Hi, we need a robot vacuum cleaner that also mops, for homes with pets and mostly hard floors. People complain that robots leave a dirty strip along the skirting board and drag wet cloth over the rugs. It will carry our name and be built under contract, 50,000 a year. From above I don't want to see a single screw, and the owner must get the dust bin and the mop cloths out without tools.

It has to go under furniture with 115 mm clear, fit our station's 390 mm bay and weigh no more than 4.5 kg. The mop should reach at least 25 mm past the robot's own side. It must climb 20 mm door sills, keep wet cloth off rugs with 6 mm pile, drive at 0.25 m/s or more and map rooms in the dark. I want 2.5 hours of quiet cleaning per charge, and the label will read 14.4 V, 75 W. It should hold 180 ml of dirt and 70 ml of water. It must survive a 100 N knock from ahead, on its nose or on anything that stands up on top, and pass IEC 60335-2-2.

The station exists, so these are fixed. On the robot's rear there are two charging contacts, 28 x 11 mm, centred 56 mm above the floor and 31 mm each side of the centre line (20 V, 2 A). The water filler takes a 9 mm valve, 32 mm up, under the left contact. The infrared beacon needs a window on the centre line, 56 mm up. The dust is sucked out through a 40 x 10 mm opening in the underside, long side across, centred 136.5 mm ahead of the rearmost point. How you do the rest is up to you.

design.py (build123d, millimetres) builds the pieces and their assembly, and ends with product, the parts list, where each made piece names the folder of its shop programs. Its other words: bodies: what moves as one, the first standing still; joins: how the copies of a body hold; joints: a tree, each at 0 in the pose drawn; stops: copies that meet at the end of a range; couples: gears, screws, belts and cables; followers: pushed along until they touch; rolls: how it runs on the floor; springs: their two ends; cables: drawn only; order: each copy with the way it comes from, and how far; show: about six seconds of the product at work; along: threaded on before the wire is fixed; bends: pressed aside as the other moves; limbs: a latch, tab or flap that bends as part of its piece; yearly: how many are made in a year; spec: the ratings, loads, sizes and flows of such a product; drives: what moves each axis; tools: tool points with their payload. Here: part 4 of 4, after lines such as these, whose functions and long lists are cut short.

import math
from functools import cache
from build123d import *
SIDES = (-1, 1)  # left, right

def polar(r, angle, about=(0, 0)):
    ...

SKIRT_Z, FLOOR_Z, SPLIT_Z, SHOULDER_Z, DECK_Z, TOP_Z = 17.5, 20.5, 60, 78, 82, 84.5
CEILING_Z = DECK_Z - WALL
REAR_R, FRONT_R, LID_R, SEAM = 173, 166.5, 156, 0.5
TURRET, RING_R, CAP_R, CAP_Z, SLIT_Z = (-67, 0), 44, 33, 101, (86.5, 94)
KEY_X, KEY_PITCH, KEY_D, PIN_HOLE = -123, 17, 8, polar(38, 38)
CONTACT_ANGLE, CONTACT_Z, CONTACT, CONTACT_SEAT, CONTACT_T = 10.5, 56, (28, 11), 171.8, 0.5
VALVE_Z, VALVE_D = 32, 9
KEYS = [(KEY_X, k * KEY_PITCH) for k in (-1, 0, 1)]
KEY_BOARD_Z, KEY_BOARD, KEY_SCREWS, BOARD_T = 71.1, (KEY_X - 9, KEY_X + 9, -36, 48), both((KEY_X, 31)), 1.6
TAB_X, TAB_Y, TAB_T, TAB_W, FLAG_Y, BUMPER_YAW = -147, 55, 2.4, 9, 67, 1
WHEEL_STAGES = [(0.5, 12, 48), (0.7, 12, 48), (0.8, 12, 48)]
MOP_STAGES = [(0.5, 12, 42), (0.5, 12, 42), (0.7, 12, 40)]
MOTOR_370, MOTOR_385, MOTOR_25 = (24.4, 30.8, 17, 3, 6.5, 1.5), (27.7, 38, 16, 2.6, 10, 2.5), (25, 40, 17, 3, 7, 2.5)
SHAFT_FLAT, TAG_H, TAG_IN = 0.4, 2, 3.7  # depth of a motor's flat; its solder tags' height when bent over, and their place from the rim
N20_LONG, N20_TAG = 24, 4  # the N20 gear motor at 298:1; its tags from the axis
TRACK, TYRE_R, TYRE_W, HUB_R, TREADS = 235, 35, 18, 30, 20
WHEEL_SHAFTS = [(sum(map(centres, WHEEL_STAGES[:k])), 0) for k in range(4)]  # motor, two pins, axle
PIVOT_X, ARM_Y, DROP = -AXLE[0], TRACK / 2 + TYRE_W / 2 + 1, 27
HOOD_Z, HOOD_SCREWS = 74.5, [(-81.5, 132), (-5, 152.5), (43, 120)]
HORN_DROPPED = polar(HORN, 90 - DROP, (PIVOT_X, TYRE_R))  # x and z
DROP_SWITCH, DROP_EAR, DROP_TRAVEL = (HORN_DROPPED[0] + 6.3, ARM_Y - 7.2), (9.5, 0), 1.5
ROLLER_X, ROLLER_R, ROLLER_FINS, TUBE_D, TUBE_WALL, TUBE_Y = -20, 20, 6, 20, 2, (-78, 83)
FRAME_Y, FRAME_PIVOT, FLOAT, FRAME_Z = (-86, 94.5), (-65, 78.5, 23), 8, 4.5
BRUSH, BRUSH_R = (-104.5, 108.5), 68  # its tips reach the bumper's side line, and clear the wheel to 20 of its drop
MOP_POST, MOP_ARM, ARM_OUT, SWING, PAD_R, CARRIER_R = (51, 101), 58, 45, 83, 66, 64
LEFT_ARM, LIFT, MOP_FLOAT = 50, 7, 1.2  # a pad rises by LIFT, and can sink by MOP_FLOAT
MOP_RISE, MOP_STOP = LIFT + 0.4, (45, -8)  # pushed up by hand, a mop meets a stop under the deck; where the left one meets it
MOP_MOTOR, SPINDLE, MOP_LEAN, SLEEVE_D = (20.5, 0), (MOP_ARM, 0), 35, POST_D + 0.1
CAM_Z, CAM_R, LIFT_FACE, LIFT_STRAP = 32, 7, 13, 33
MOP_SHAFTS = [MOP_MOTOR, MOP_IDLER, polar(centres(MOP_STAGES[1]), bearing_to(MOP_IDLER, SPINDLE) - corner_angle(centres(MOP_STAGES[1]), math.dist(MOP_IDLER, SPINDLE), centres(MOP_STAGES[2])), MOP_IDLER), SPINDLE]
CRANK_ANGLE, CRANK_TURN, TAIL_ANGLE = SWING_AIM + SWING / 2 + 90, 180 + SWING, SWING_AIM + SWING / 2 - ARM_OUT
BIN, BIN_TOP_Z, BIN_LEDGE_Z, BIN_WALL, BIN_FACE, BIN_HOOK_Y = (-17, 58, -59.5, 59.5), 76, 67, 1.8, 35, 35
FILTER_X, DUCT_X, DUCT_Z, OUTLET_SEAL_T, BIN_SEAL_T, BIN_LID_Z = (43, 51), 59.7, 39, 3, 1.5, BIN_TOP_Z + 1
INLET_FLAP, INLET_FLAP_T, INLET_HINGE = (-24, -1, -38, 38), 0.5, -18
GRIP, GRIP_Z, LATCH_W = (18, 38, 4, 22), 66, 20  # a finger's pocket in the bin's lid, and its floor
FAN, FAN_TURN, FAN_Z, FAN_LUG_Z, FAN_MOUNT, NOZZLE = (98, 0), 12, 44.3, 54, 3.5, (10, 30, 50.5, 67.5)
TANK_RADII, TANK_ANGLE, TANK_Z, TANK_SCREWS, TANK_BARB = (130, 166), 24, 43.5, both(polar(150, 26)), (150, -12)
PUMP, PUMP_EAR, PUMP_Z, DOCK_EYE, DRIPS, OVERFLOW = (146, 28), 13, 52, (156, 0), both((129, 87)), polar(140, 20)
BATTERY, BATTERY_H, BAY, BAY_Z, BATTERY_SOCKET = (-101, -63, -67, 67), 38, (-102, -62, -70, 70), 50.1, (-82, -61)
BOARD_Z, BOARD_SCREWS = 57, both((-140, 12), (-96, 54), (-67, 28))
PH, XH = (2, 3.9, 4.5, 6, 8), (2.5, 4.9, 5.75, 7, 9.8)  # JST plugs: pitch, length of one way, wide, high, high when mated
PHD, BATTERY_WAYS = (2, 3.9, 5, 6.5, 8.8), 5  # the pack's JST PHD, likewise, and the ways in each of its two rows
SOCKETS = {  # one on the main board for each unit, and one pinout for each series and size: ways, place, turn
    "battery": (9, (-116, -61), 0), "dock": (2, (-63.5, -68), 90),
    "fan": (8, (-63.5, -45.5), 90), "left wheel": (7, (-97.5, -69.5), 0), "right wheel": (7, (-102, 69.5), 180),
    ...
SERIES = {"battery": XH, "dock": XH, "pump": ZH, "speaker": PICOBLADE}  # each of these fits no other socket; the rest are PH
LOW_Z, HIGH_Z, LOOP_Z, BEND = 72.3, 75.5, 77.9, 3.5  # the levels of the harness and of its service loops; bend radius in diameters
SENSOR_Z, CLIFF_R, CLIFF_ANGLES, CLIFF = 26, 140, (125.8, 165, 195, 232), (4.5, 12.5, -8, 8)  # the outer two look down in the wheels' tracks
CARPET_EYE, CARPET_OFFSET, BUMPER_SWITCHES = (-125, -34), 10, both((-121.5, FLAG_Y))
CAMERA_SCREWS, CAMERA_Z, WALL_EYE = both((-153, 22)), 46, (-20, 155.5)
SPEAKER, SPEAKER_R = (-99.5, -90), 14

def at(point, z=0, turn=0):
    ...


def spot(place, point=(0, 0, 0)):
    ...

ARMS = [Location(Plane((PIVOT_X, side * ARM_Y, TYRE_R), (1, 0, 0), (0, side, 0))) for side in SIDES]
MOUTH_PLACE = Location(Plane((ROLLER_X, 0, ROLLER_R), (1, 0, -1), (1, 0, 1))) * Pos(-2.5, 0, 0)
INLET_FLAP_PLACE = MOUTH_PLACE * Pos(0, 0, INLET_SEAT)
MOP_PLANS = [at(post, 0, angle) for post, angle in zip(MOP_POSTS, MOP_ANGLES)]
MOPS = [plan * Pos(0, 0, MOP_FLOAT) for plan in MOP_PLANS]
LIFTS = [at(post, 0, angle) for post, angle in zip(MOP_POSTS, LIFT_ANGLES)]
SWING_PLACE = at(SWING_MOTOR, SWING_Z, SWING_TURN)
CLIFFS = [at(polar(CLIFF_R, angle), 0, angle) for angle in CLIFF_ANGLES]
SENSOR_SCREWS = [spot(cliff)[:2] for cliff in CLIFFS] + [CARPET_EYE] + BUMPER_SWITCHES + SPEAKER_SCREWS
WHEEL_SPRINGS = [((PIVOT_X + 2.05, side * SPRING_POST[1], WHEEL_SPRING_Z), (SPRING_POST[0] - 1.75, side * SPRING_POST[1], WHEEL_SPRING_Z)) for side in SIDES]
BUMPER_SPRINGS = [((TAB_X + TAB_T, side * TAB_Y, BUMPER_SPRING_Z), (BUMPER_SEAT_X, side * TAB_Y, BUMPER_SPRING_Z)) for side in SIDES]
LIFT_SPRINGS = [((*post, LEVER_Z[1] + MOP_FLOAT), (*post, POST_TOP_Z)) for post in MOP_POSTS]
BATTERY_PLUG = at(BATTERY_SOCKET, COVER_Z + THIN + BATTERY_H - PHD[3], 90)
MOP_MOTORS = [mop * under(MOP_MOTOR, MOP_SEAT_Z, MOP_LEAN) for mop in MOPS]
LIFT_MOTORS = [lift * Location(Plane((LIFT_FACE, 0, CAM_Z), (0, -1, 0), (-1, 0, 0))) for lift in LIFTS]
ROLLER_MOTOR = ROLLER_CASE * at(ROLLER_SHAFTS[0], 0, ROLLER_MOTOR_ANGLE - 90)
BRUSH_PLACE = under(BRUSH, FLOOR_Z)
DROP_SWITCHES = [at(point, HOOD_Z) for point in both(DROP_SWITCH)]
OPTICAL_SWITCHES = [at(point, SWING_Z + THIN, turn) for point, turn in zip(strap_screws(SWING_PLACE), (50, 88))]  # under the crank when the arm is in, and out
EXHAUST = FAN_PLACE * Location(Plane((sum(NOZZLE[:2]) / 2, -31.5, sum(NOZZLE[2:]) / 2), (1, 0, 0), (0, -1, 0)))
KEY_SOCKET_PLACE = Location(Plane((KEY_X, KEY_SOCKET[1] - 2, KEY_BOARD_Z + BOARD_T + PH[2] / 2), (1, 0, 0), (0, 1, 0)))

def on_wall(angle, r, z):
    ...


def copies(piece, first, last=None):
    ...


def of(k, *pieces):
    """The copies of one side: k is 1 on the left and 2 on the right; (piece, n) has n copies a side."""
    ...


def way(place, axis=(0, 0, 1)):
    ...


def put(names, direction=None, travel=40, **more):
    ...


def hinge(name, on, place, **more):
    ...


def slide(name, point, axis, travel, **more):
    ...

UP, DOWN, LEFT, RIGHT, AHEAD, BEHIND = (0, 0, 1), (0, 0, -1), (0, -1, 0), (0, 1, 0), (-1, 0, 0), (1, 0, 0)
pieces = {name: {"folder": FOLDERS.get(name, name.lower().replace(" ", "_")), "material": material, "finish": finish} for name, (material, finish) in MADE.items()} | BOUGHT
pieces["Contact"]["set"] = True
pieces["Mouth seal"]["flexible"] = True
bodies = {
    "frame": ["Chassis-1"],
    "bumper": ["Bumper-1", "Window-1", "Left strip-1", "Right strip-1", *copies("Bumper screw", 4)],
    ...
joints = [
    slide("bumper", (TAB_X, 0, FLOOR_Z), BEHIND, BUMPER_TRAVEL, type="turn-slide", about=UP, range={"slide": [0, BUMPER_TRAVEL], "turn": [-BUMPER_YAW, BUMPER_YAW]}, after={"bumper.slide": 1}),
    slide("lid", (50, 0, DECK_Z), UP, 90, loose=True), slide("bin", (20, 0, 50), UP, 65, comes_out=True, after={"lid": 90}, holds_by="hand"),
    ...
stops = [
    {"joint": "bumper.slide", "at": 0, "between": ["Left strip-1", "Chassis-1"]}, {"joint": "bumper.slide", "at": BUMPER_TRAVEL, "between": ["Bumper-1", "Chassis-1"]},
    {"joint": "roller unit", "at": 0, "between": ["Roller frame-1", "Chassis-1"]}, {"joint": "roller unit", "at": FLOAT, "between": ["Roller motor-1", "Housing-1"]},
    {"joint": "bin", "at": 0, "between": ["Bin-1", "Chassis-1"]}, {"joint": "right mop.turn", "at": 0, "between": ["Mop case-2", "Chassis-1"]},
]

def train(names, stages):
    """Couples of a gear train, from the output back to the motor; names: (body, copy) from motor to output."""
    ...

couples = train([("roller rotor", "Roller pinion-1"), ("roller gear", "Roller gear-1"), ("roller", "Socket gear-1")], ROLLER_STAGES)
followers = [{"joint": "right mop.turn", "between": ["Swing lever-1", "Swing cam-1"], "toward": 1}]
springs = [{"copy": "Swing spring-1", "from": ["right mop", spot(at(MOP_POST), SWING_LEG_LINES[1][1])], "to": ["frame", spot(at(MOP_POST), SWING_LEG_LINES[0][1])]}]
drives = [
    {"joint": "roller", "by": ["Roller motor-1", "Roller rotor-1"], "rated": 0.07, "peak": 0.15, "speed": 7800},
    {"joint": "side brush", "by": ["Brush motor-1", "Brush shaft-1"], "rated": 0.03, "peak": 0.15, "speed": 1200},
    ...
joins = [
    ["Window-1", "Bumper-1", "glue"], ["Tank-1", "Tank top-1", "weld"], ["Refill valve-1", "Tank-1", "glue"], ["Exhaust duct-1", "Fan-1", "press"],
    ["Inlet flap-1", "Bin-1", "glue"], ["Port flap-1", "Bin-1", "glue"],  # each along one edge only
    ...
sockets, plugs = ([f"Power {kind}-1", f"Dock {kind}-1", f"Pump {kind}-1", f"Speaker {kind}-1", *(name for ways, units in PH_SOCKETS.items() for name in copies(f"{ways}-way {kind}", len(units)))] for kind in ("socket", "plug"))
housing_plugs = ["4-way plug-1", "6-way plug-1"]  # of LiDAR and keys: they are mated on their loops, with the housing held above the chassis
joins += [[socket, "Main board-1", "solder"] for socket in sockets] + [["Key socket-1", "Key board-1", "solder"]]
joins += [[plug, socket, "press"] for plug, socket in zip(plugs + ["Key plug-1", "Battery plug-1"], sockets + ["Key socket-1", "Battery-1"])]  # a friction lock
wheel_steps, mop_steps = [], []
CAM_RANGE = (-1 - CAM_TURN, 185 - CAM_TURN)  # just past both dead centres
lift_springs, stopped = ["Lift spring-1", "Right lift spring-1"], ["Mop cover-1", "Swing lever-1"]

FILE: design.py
for k, side, name, arm, mop, lift in zip((1, 2), SIDES, ("left", "right"), ARMS, MOPS, LIFTS):
    case, hood, out, back = f"{name.title()} arm-1", f"{name.title()} hood-1", way(arm), way(arm, DOWN)
    # Wheel module
    wheel_train = [(f"{name} wheel rotor", f"Wheel pinion-{k}"), (f"{name} wheel gear 1", f"First wheel gear-{k}"), (f"{name} wheel gear 2", f"Second wheel gear-{k}"), (f"{name} wheel", f"Axle gear-{k}")]
    bodies[f"{name} suspension"] = [case, *of(k, "Arm cover", ("Arm screw", 4), "Wheel motor", ("Wheel motor screw", 2), ("Wheel gear pin", 2), "Axle bush", "Axle tail bush")]
    bodies |= {body: [gear] for body, gear in wheel_train}
    bodies[f"{name} wheel rotor"] += of(k, "Wheel rotor")
    bodies[f"{name} wheel"] += of(k, "Hub", "Tyre", "Hub screw")
    joints.append(hinge(f"{name} suspension", "frame", arm * Pos(0, 0, 7), axis=[0, 1, 0], range=[0, DROP], lifted=True))
    joints += [hinge(body, f"{name} suspension", arm * at(shaft, 5), axis=[0, -1, 0]) for (body, _), shaft in zip(wheel_train, WHEEL_SHAFTS)]
    stops += [{"joint": f"{name} suspension", "at": end, "between": [case, hood]} for end in (0, DROP)]
    bodies[f"{name} drop switch"] = of(k, "Drop plunger")
    joints.append(slide(f"{name} drop switch", spot(DROP_SWITCHES[k - 1], (-2, 0, HORN_DROPPED[1] - HOOD_Z)), BEHIND, DROP_TRAVEL))
    followers.append({"joint": f"{name} drop switch", "between": [f"Drop plunger-{k}", case], "toward": -1})
    couples += train(wheel_train, WHEEL_STAGES)
    drives.append({"joint": f"{name} wheel", "by": of(k, "Wheel motor", "Wheel rotor"), "rated": 0.25, "peak": 0.8, "speed": 490})
    springs.append({"copy": f"Wheel spring-{k}", "from": [f"{name} suspension", WHEEL_SPRINGS[k - 1][0]], "to": ["frame", WHEEL_SPRINGS[k - 1][1]]})
    springs.append({"copy": f"Bumper spring-{k}", "from": ["bumper", BUMPER_SPRINGS[k - 1][0]], "to": ["frame", BUMPER_SPRINGS[k - 1][1]]})
    joins += [[f"Axle bush-{k}", case, "press"], [*of(k, "Axle tail bush", "Arm cover"), "press"], [*of(k, "Wheel pinion", "Wheel rotor"), "glue"], [*of(k, "Tyre", "Hub"), "overmould"]]
    joins.append([f"Contact-{k}", "Housing-1", "stake"])  # its tabs are folded over
    wheel_steps += [
        {"group": f"{name} arm cover", "steps": [put(of(k, "Arm cover")), put(of(k, "Axle tail bush"), back)]},
        {"group": f"{name} wheel", "steps": [put(of(k, "Hub")), put(of(k, "Tyre"), in_place="poured")]},  # injected round the hub
        {"group": f"{name} wheel module", "steps": [
            put(case), put(of(k, "Axle bush", ("Wheel gear pin", 2)), out), put(of(k, "Wheel motor", "Wheel rotor"), back), put(of(k, ("Wheel motor screw", 2)), out),
            *[put(of(k, gear), out) for gear in ("Wheel pinion", "Axle gear", "First wheel gear", "Second wheel gear")],
            put(f"@{name} arm cover", out), put(of(k, ("Arm screw", 4)), out), put(f"@{name} wheel", back), put(of(k, "Hub screw"), back)]},
        put(f"@{name} wheel module", UP, 90), put(of(k, "Wheel spring"), UP), put(hood, UP, 60), put(of(k, "Drop switch", "Drop plunger"), UP),
    ]
    # Mop module
    mop_train = [(f"{name} mop rotor", f"Mop pinion-{k}"), (f"{name} mop gear 1", f"First mop gear-{k}"), (f"{name} mop gear 2", f"Second mop gear-{k}"), (f"{name} pad", f"Spindle-{k}")]
    bodies[f"{name} mop"] = of(k, "Mop case", "Mop cover", ("Mop cover screw", 4), "Mop motor", ("Mop motor screw", 2), ("Mop gear pin", 2), "Lower bearing outer", "Upper bearing outer", "Lip seal") + ["Swing lever-1"] * (side > 0)
    bodies |= {body: [gear] for body, gear in mop_train}
    bodies[f"{name} mop rotor"] += of(k, "Mop rotor")
    bodies[f"{name} pad"] += of(k, "Lower bearing inner", "Upper bearing inner", "Spindle magnet", "Carrier", "Stem magnet", "Mop pad", "Binding", "Loop backing", "Hook ring")
    bodies[f"{name} lift cam"] = of(k, "Lift shaft", "Lift cam")
    travel = {"type": "turn-slide", "range": {"slide": [-MOP_FLOAT, MOP_RISE], "turn": [-SWING, 0]}} if side > 0 else {"type": "slide", "range": [-MOP_FLOAT, MOP_RISE]}
    joints.append(hinge(f"{name} mop", "frame", mop * Pos(0, 0, 43), **travel))
    stops.append({"joint": f"{name} mop" + ".slide" * (side > 0), "at": MOP_RISE, "between": [stopped[k - 1], "Housing-1"]})
    joints.append(hinge(f"{name} lift cam", "frame", LIFT_MOTORS[k - 1], axis=way(lift, (1, 0, 0)), range=list(CAM_RANGE)))
    stops += [{"joint": f"{name} lift cam", "at": end, "between": [f"Lift cam-{k}", "Chassis-1"]} for end in CAM_RANGE]
    joints += [hinge(body, f"{name} mop", mop * at(shaft, 30)) for (body, _), shaft in zip(mop_train, MOP_SHAFTS)]
    followers.append({"joint": f"{name} mop" + ".slide" * (side > 0), "between": of(k, "Mop case", "Lift cam"), "toward": -1})
    couples += train(mop_train, MOP_STAGES)
    drives.append({"joint": f"{name} pad", "by": of(k, "Mop motor", "Mop rotor"), "rated": 0.15, "peak": 0.4, "speed": 1140})
    drives.append({"joint": f"{name} lift cam", "by": of(k, "Lift motor", "Lift shaft"), "rated": 0.1, "peak": 0.12, "speed": 300})
    springs.append({"copy": lift_springs[k - 1], "from": [f"{name} mop", LIFT_SPRINGS[k - 1][0]], "to": ["frame", LIFT_SPRINGS[k - 1][1]]})
    joins += [[copy, f"Mop case-{k}", "press"] for copy in of(k, "Lower bearing outer", "Lip seal")]
    joins += [[*of(k, "Lower bearing inner", "Spindle"), "press"], [*of(k, "Spindle magnet", "Spindle"), "glue"]]
    joins += [[*of(k, "Upper bearing outer", "Mop cover"), "press"], [*of(k, "Mop pinion", "Mop rotor"), "glue"], [*of(k, "Lift cam", "Lift shaft"), "glue"]]
    joins += [[f"Mop post-{k}", "Chassis-1", "press"], [*of(k, "Stem magnet", "Carrier"), "glue"], [*of(k, "Stem magnet", "Spindle magnet"), "magnet"]]
    joins += [[*of(k, "Hook ring", "Carrier"), "glue"], [*of(k, "Loop backing", "Mop pad"), "sew"], [*of(k, "Binding", "Mop pad"), "sew"]]
    mop_steps += [
        {"group": f"{name} lift drive", "steps": [put(of(k, "Lift motor", "Lift shaft")), put(of(k, "Lift cam"), way(LIFT_MOTORS[k - 1]))]},
        put(f"@{name} lift drive", UP, 60), put(f"Strap-{k + 2}", UP), put(of(k + 2, ("Strap screw", 2)), UP), put(of(k, "Mop post"), UP, 70),
        {"group": f"{name} mop cover", "steps": [
            put(of(k, "Mop cover")), put(of(k, "Upper bearing inner", "Upper bearing outer"), DOWN), put(of(k, "Mop motor", "Mop rotor"), UP), put(of(k, ("Mop motor screw", 2)), DOWN), put(of(k, "Mop pinion"), DOWN)]},
        {"group": f"{name} mop module", "steps": [
            put(of(k, "Mop case")), put(of(k, "Lower bearing inner", "Lower bearing outer"), UP), put(of(k, ("Mop gear pin", 2)), UP),
            *[put(of(k, gear), UP) for gear in ("Spindle", "Second mop gear", "First mop gear")], put(of(k, "Lip seal", "Spindle magnet"), DOWN),
            put(f"@{name} mop cover", UP), put(of(k, ("Mop cover screw", 4)), UP)]},
        put(f"@{name} mop module", UP, 80),
        {"group": f"{name} cloth", "steps": [put(of(k, "Mop pad")), put(of(k, "Loop backing", "Hook ring"), UP), put(of(k, "Binding"), UP)]},
        {"group": f"{name} pad", "steps": [put(of(k, "Carrier")), put(of(k, "Stem magnet"), UP), put(f"@{name} cloth", DOWN)]},
    ]

order = [
    put("Chassis-1"),
    {"group": "caster", "steps": [put("Caster fork-1"), put("Caster stem-1", DOWN), put("Caster wheel-1", DOWN), put("Caster axle-1", RIGHT)]},
    put("@caster", DOWN, 50), put("Caster clip-1", path=[[-8, 0, 0], [0, 0, 40]]),
    put(["Brush motor-1", "Brush shaft-1"], UP, 70), put(copies("Brush motor screw", 2), DOWN),
    put([*copies("Cliff sensor", 4), *copies("Bumper switch", 2), "Carpet sensor-1", "Speaker-1"], UP, 70), put(copies("Sensor screw", len(SENSOR_SCREWS)), UP),
    put(["Camera-1", "Wall sensor-1"], UP), put(copies("Camera screw", 3), UP),
    *wheel_steps, put(copies("Hood screw", 6), UP), put(copies("Drop switch screw", 2), UP),
    {"group": "roller cover", "steps": [put("Roller cover-1"), put("Roller tail bush-1", RIGHT)]},
    {"group": "roller unit", "steps": [
        put("Roller case-1"), put(["Roller bearing inner-1", "Roller bearing outer-1"], LEFT), put("Roller gear pin-1", LEFT), put(["Roller motor-1", "Roller rotor-1"], RIGHT),
        put(copies("Roller motor screw", 2), LEFT), put("Roller pinion-1", LEFT), put("Socket gear-1", LEFT), put("Roller gear-1", LEFT), put("@roller cover", LEFT),
        put(copies("Roller cover screw", 3), LEFT), put("Roller frame-1", RIGHT, 60), put(copies("Frame screw", 2), LEFT), put("Mouth seal-1", way(MOUTH_PLACE))]},
    put("@roller unit", UP, 90), put(copies("Strap", 2), path=[[0, 0, 10], [-4, 0, 0], [0, 0, 60]]), put(copies("Strap screw", 4), UP),
    *mop_steps,
    put(["Swing motor-1", "Swing shaft-1"], UP, 60), put("Swing bracket-1", UP), put(copies("Optical switch", 2), UP), put(copies("Swing screw", 2), UP),
    put("Swing cam-1", UP), put("Swing spring-1", UP), put("Swing lever-1", UP), put(lift_springs, UP),
    put("Duct cover-1", UP), put(copies("Duct screw", 3), UP), put("Outlet seal-1", path=[[-10, 0, 0], [0, 0, 70]]),
    {"group": "tank", "steps": [put("Tank-1"), put("Tank top-1", UP), put("Refill valve-1", way(on_wall(-CONTACT_ANGLE, 0, 0))), put(["Pump-1", "Dock receiver-1"], UP), put(copies("Pump screw", 3), UP)]},
    put("@tank", UP, 70), put(copies("Tank screw", 2), UP),
    {"group": "fan", "steps": [put(["Fan-1", "Impeller-1"]), put("Exhaust duct-1", way(EXHAUST))]},
    put("Fan ring-1", UP), put("@fan", UP), put(copies("Fan screw", 3), UP),
    {"group": "main board", "steps": [put("Main board-1"), put(sockets, UP)]},
    put("@main board", UP), put(copies("Board screw", 6), UP), put([plug for plug in plugs if plug not in housing_plugs], UP),
    put(["Left strip-1", "Right strip-1"], DOWN), put(copies("Bumper spring", 2), path=[[0, 0, 10], [-5, 0, 0], [0, 0, 50]]),
    {"group": "key board", "steps": [put("Key board-1"), put("Key socket-1", UP), put("Key plug-1", RIGHT)]},
    {"group": "housing", "steps": [
        put("Housing-1"), *[put(f"Contact-{k}", way(on_wall(side * CONTACT_ANGLE, 0, 0))) for k, side in zip((1, 2), SIDES)], put(copies("Deck magnet", 4), UP),
        put("Front panel-1", UP), put("Turret cap-1", UP), put(copies("Top screw", 5), DOWN),
        put("Keypad-1", DOWN), put("@key board", DOWN), put(copies("Key board screw", 2), DOWN), put(["LiDAR-1", "LiDAR head-1"], DOWN), put(copies("LiDAR screw", 4), DOWN)]},
    put(housing_plugs, UP), put("@housing", UP, 90), put(copies("Housing screw", 6), DOWN, 60),
    {"group": "bumper", "steps": [put("Bumper-1"), put("Window-1", BEHIND)]},
    put("@bumper", AHEAD, 200), put(copies("Bumper screw", 4), DOWN),
    {"group": "battery", "steps": [put("Battery-1"), put("Battery plug-1", UP)]},
    put("@battery", DOWN, 60), put("Bottom cover-1", DOWN), put(copies("Cover screw", 6), DOWN),
    {"group": "roller", "steps": [put("Roller tube-1"), put("Roller fins-1", RIGHT, 170), put("Drive end-1", LEFT), put("Idle end-1", RIGHT), put("Roller pin-1", RIGHT), put("End bearing-1", RIGHT)]},
    {"group": "guard", "steps": [put("Guard-1"), put("Scraper-1", UP)]},
    put("@roller", path=[[0, 6.4, 0], [0, 0, -60]]), put("@guard", DOWN),
    put("Side brush-1", DOWN), put("Brush screw-1", DOWN), put("@left pad", DOWN), put("@right pad", DOWN),
    {"group": "bin lid", "steps": [put("Bin lid-1"), put("Bin seal-1", DOWN)]},
    {"group": "bin", "steps": [put("Bin-1"), put("Port flap-1", DOWN), put("Inlet flap-1", UP), put("Filter-1", UP, 60), put("@bin lid", UP)]},
    put("@bin", UP, 80),
    {"group": "lid", "steps": [put("Lid-1"), put(copies("Lid magnet", 4), DOWN)]},
    put("@lid", UP),
]


def lead(d, *corners, onto=None, finish="black rubber"):
    """A cable in straight runs and round bends. If it ends on a moving body, its last bend hangs free."""
    corners = [Vector(corner) for corner in corners]
    runs = [(b - a).normalized() for a, b in zip(corners, corners[1:])]
    points = [(corners[0], runs[0])]
    for corner, u, v in list(zip(corners[1:], runs, runs[1:]))[:-1 if onto else None]:
        half = math.radians(u.get_angle(v) / 2)
        reach, bulge = BEND * d * math.tan(half), BEND * d * (1 / math.cos(half) - 1)
        points += [(corner - u * reach, u), *[(corner + (v - u).normalized() * bulge, (u + v).normalized())] * (half > 0.45), (corner + v * reach, v)]
    points.append((corners[-1], runs[-1]))
    points = [a for a, b in zip(points, points[1:]) if (b[0] - a[0]).length > 0.1] + points[-1:]
    bodies = ["frame"] * (len(points) - 1) + [onto or "frame"]
    return {"d": d, "finish": finish, "through": [[body, list(point), list(heading)] for body, (point, heading) in zip(bodies, points)]}


def pair(*corners, onto=None, tags=(), d=1.1):
    """A red and a black wire side by side; at the end each goes on to the nearer of a motor's tags."""
    wires, beside = ([], []), Vector(1, 0, 0)
    for body, point, heading in lead(1.6, *corners, onto=onto)["through"]:
        beside = (beside - Vector(heading) * beside.dot(Vector(heading))).normalized()
        for side, wire in zip(SIDES, wires):
            wire.append([body, list(Vector(point) + beside * side * d / 2), heading])
    for wire, tag in zip(wires, sorted(tags, key=lambda tag: beside.dot(Vector(tag)))):
        wire.append([body, list(tag), list((Vector(tag) - Vector(point)).normalized())])
    return [{"d": d, "finish": f"{colour} rubber", "through": wire} for colour, wire in zip(("black", "red"), wires)]


def can_tags(place, motor):
    return [spot(place, (side * (motor[0] / 2 - TAG_IN), 0, -motor[1] - 1.3)) for side in SIDES]


def n20_tags(place):
    return [spot(place, (side * N20_TAG, 0, -N20_LONG - 1.2)) for side in SIDES]


def up_from(socket, z, along=0):
    """A lead's way out of its plug, and the corner above it."""
    _, point, turn = SOCKETS[socket]
    x, y = polar(along, turn % 180, point)
    return (x, y, BOARD_Z + BOARD_T + SERIES.get(socket, PH)[4]), (x, y, z)


def level(z, *points):
    return [(*point, z) for point in points]


def down_to(point, z):
    return (*point[:2], z), point


# Rails: the pack gives 14.4 V, 10 A at most, on four 3 A contacts a pole, through a 10 A fuse and the main switch; a step-down converter 5 V, 3 A; a regulator 3.3 V, 1 A.
# The main switch is off until the middle key or the dock wakes the controller, which holds it on; off, the pack gives under 0.1 mA.
# The dock gives 20 V, 2 A, through the contacts and the dock socket to the 5 V converter and to the charger, which works by itself: 1.2 A to 16.8 V, from a flat pack on.
# Wheel, roller, brush, mop, lift and swing motors each have a DRV8870 on 14.4 V, and a pair from the socket of their name.
# Each driver's limit gives its drive's peak torque: wheels and mops 0.85 A, roller 2 A, brush 0.7 A, swing 0.2 A, lifts 0.14 A; a lift finds its stops by that current.
# The fan has its own driver: 14.4 V, 2.4 A on doubled pins, with speed in and out. The pump is switched by a MOSFET on 5 V, and runs while the arm is in.
# All limits together are 9.6 A with the 5 V loads. The run time is that of quiet cleaning, at about 28 W.
# Encoders (wheel sockets), and drop, bumper and optical switches, cliff, carpet and wall sensors, dock receiver and keys, each on its own socket, go to the controller on 3.3 V.
# LiDAR and camera, on 5 V, go to the navigation module; the speaker to its amplifier. Every unit is bought with its lead and plug on.
# There is no stop button: a key, a dropped wheel or the watchdog puts all drivers to sleep.
# The contacts' two leads have a plug in line, so that the housing lifts off; each lead is drawn as one strand
MOP_TAG_Z = can_tags(MOP_MOTORS[0], MOTOR_370)[0][2]
cables = [
    lead(2.6, *up_from("battery", 77.8), *level(77.8, (-116, -42), (BATTERY_SOCKET[0], -42)), *down_to(spot(BATTERY_PLUG, (0, 0, PHD[4])), 77.8)),  # its loop lets the pack out of the bay
    # Service loops, which let the housing rise by 150
    lead(2.3, *up_from("keys", LOOP_Z), *level(LOOP_Z, (-34, 60), (-34, 76.5), (KEY_X, 76.5)), (KEY_X, 58, spot(KEY_SOCKET_PLACE)[2]), spot(KEY_SOCKET_PLACE, (0, 0, PH[4]))),
    lead(2.5, *up_from("lidar", LOOP_Z), *level(LOOP_Z, (-71.5, -115), (-53.5, -115), (-53.5, -29))),  # four cores
    lead(2, *up_from("camera", 73.8), *down_to((-155, 13, CAMERA_Z + 9), 73.8)),
    *pair(*up_from("speaker", LOW_Z), *down_to((*SPEAKER, SENSOR_Z + 5), LOW_Z), d=1),
    *pair(*up_from("brush", LOW_Z), (-113, 80, LOW_Z), (BRUSH[0], 89, 67), (BRUSH[0], 97, 64.5), tags=can_tags(BRUSH_PLACE, MOTOR_25)),
    *pair(*up_from("roller", LOW_Z), *level(LOW_Z, (-76, -38), (-62, -37)), (-46, -21, 54), spot(ROLLER_MOTOR, (0, 0, -55)), onto="roller unit", tags=can_tags(ROLLER_MOTOR, MOTOR_385)),
    lead(1.6, *up_from("carpet", LOW_Z), (-152, -28, LOW_Z), (-150, -30, 45), *down_to((CARPET_EYE[0] + CARPET_OFFSET, CARPET_EYE[1], SENSOR_Z + 3), 45)),
    lead(1.6, *up_from("wall", 74.3), (-119, 90, 74.3), *level(HIGH_Z, (-96, 114), (-62, 135), (-8, 135), (-8, 152)), (-8, 153, 60), *down_to((-28, 155, CAMERA_Z + 7), 60)),
    # To the right mop's arm, lift and swing
    *pair(*up_from("right mop", HIGH_Z), *level(HIGH_Z, (-50, 66.5), (70, 66.5)), (108, 68, MOP_TAG_Z), (108, 90, MOP_TAG_Z), spot(MOPS[1], (62, -12, MOP_TAG_Z - MOP_FLOAT)),
          spot(MOPS[1], (32, -8, MOP_TAG_Z - MOP_FLOAT)), onto="right mop", tags=can_tags(MOP_MOTORS[1], MOTOR_370)),
    *pair(*up_from("right lift", LOW_Z), (-66, 84, LOW_Z), (4, 84, LOW_Z), spot(LIFTS[1], (50, 0, 48)), spot(LIFTS[1], (50, 0, CAM_Z + 1)), spot(LIFTS[1], (44, 0, CAM_Z)), tags=n20_tags(LIFT_MOTORS[1])),
    *pair(*up_from("swing", LOW_Z), *level(LOW_Z, (-62, 79.5), (3, 79.5)), (6, 78, 44), (22, 73, 44), spot(SWING_PLACE, (0, -11.5, -1.5)), spot(SWING_PLACE, (0, -11.5, -N20_LONG - 1.2)),
          spot(SWING_PLACE, (0, -5, -N20_LONG - 1.2)), tags=n20_tags(SWING_PLACE)),
    lead(1.6, *up_from("arm in", LOW_Z), *level(LOW_Z, (-52, 76), (5, 76)), (7, 76, 48.3), (22, 75.5, 48.3), spot(OPTICAL_SWITCHES[0], (-3, 0, 0.8))),
    lead(1.6, *up_from("arm out", LOW_Z), *level(LOW_Z, (-50, 73), (2, 73)), (4, 73, 48.3), (19, 73, 48.3), (30, 66, 48.3), (51, 66, 48.3), spot(OPTICAL_SWITCHES[1], (-3, 0, 0.8))),
    # Along the left of the bin to the fan, the left mop, the pump, the contacts and the dock receiver
    lead(2.5, *up_from("fan", HIGH_Z), *level(HIGH_Z, (-50, -66), (40, -66)), (69, -66, 73), (*polar(19, -110, FAN), 73)),
    *pair(*up_from("pump", HIGH_Z), *level(HIGH_Z, (-53, -68.6), (70, -68.6), (146, -42)), *down_to((PUMP[0] - 3, PUMP[1] + 27, PUMP_Z + 12.5), HIGH_Z)),
    lead(1.6, *up_from("dock", HIGH_Z, 1.25), *level(HIGH_Z, (-54.3, -71), (71, -71), (149, -44), (151, 10), (164, 18)), spot(on_wall(CONTACT_ANGLE, CONTACT_SEAT, CONTACT_Z), (-12, 5.5, -3))),
    lead(1.6, *up_from("dock", HIGH_Z, -1.25), *level(HIGH_Z, (-55, -73), (72, -73)), (153, -47, HIGH_Z - 2.5), (164, -19, HIGH_Z - 2.5), spot(on_wall(-CONTACT_ANGLE, CONTACT_SEAT, CONTACT_Z), (12, 5.5, -3))),
    lead(1.6, *up_from("dock receiver", HIGH_Z), *level(HIGH_Z, (-65, -75), (73, -75), (152, -50)), *down_to((DOCK_EYE[0] + 7, 0, PUMP_Z + 8), HIGH_Z)),
    *pair(*up_from("left mop", HIGH_Z), *level(HIGH_Z, (-68, -77.5), (20, -77.5)), (36, -77, MOP_TAG_Z), (46, -88, MOP_TAG_Z), spot(MOPS[0], (12.5, 11.5, MOP_TAG_Z - MOP_FLOAT)),
          onto="left mop", tags=can_tags(MOP_MOTORS[0], MOTOR_370)),
    *pair(*up_from("left lift", HIGH_Z), *level(HIGH_Z, (-71, -80.5), (20, -80.5), (43, -103), (43, -130)), *down_to(spot(LIFTS[0], (48.6, 0, CAM_Z + 1)), HIGH_Z), spot(LIFTS[0], (42.8, 0, CAM_Z)), tags=n20_tags(LIFT_MOTORS[0])),
    # Water: tank to pump, and pump to the two drip nozzles
    lead(4, (*TANK_BARB, TANK_Z + 5), *level(PUMP_Z + 11, TANK_BARB, (TANK_BARB[0], PUMP[1] - 15)), finish="clear"),
    lead(4, *level(PUMP_Z + 11, (142, PUMP[1] - 15), (142, 0)), (137, -23, 72), (112, -74, 72), (*DRIPS[0], 44), (*DRIPS[0], FLOOR_Z + 6), finish="clear"),
    lead(4, *level(PUMP_Z + 11, (152, PUMP[1] + 15), (152, 66), (125, 71)), (*DRIPS[1], 49), (*DRIPS[1], FLOOR_Z + 6), finish="clear"),
]
for side, name, outer, inner, over in zip(SIDES, ("left", "right"), (4, 1), (3, 2), ([(-97, -113)], [(-119, 90), (-88, 119.5)])):
    cables += [
        lead(2.5, *up_from(f"{name} wheel", HIGH_Z), (-80, side * 95, HIGH_Z), (-84, side * 95, 52), (PIVOT_X - 8.3, side * 95, TYRE_R + 8.3), onto=f"{name} suspension"),
        lead(1.6, *up_from(f"{name} drop", HIGH_Z), *level(HIGH_Z, (-72, side * 94), (DROP_SWITCH[0], side * 103), (DROP_SWITCH[0], side * (DROP_SWITCH[1] - 6.4)))),
        lead(1.6, *up_from(f"cliff {outer}", LOW_Z), *level(LOW_Z, *over), spot(CLIFFS[outer - 1], (8.5, 0, SENSOR_Z + 3))),
        lead(1.6, *up_from(f"cliff {inner}", LOW_Z), (-155, side * 39, LOW_Z), spot(CLIFFS[inner - 1], (11, 0, SENSOR_Z + 3))),
        lead(1.6, *up_from(f"{name} bumper", LOW_Z), (-143, side * 66, LOW_Z), (-129, side * FLAG_Y, SENSOR_Z + 5)),
    ]

product = {
    "name": "Robot vacuum cleaner with twin spinning mops",
    "yearly": 50000,
    "pieces": pieces, "bodies": bodies, "joins": joins, "joints": joints, "stops": stops, "couples": couples, "followers": followers, "springs": springs, "drives": drives,
    "limbs": [{"name": f"key {k}", "of": "Keypad-1", "box": [[-5.5, y - 5.5, CEILING_Z - 2], [5.5, y + 5.5, TOP_Z + 1]], "at": [KEY_X - 5.5, y, CEILING_Z], "axis": RIGHT, "range": [0, 5]} for k, (_, y) in enumerate(KEYS, 1)] + [
        {"name": "inlet flap", "of": "Inlet flap-1", "box": [[INLET_HINGE, -40, -1], [INLET_FLAP[1] + 1, 40, 1]], "at": spot(INLET_FLAP_PLACE, (INLET_HINGE, 0, INLET_FLAP_T)), "axis": LEFT, "range": [0, 60]},
        {"name": "bin latch", "of": "Bin lid-1", "box": [[BIN[0] - 4, -LATCH_W, 55], [BIN[0] - 0.5, LATCH_W, BIN_LID_Z - 0.1]], "at": [BIN[0] - 2.25, 0, BIN_LID_Z], "axis": RIGHT, "range": [0, 4.5]}],
    "tools": [*({"on": f"Carrier-{k}", "at": spot(plan, (*SPINDLE, 0)), "payload_kg": 0.05} for k, plan in enumerate(MOP_PLANS, 1)),  # water in a pad
              {"on": "Bin-1", "at": [20, 0, 50], "payload_kg": 0.15}, {"on": "Tank-1", "at": [148, 0, VALVE_Z], "payload_kg": 0.08}],
    "bends": [["Mouth seal-1", "Bin-1"], ["Side brush-1", "Tyre-2"]],
    "rolls": {"along": list(AHEAD), "wheels": [["left wheel", "Tyre-1"], ["right wheel", "Tyre-2"], ["caster wheel", "Caster wheel-1"]]},
    "cables": cables, "order": order,
    # The right pad turns anticlockwise, so that a wall which it rubs folds the arm in
    "show": [
        {"move": {"roll": 200, "roller": 1440, "side brush": 720, "left pad": -720, "right pad": 720, "lidar": 1080, "fan": 3600}, "seconds": 2, "steady": True},
        {"move": {"roll": 300, "swing cam": CRANK_TURN, "roller": 2520, "side brush": 1260, "left pad": -1260, "right pad": 1260, "lidar": 1890, "fan": 6300}, "seconds": 1.5, "steady": True},
        {"move": {"roll": 380, "left lift cam": CAM_RANGE[1], "right lift cam": CAM_RANGE[1], "roller": 3240, "side brush": 1620, "lidar": 2430, "fan": 8100}, "seconds": 1, "steady": True},
        {"move": {"roll": 460, "left lift cam": 0, "right lift cam": 0, "roller": 3960, "side brush": 1980, "lidar": 2970, "fan": 9900}, "seconds": 1, "steady": True},
        {"move": {"roll": 560, "swing cam": 0, "roller": 5040, "side brush": 2520, "left pad": -1800, "right pad": 1800, "lidar": 3780, "fan": 12600}, "seconds": 1.5, "steady": True},
    ],
    "spec": {
        "grams": 4000,
        "size": [350, None, CAP_Z], "volts": 14.4, "watts": 75, "run_hours": 2.5,
        "loads": [{"on": knocked, "newtons": 100, "way": BEHIND} for knocked in ("Bumper-1", "Turret cap-1")],
        "flows": [{"of": "air", "bar": 0, "in": [ROLLER_X + 15, 0, FRAME_Z + 1], "out": [30, 0, 50], "open": {"inlet flap": 60}, "bore": 8},
                  {"of": "water", "bar": 0, "in": [*polar(REAR_R - 4, -CONTACT_ANGLE), VALVE_Z], "out": [*TANK_BARB, TANK_Z + 6], "bore": 1.6}],
    },
}
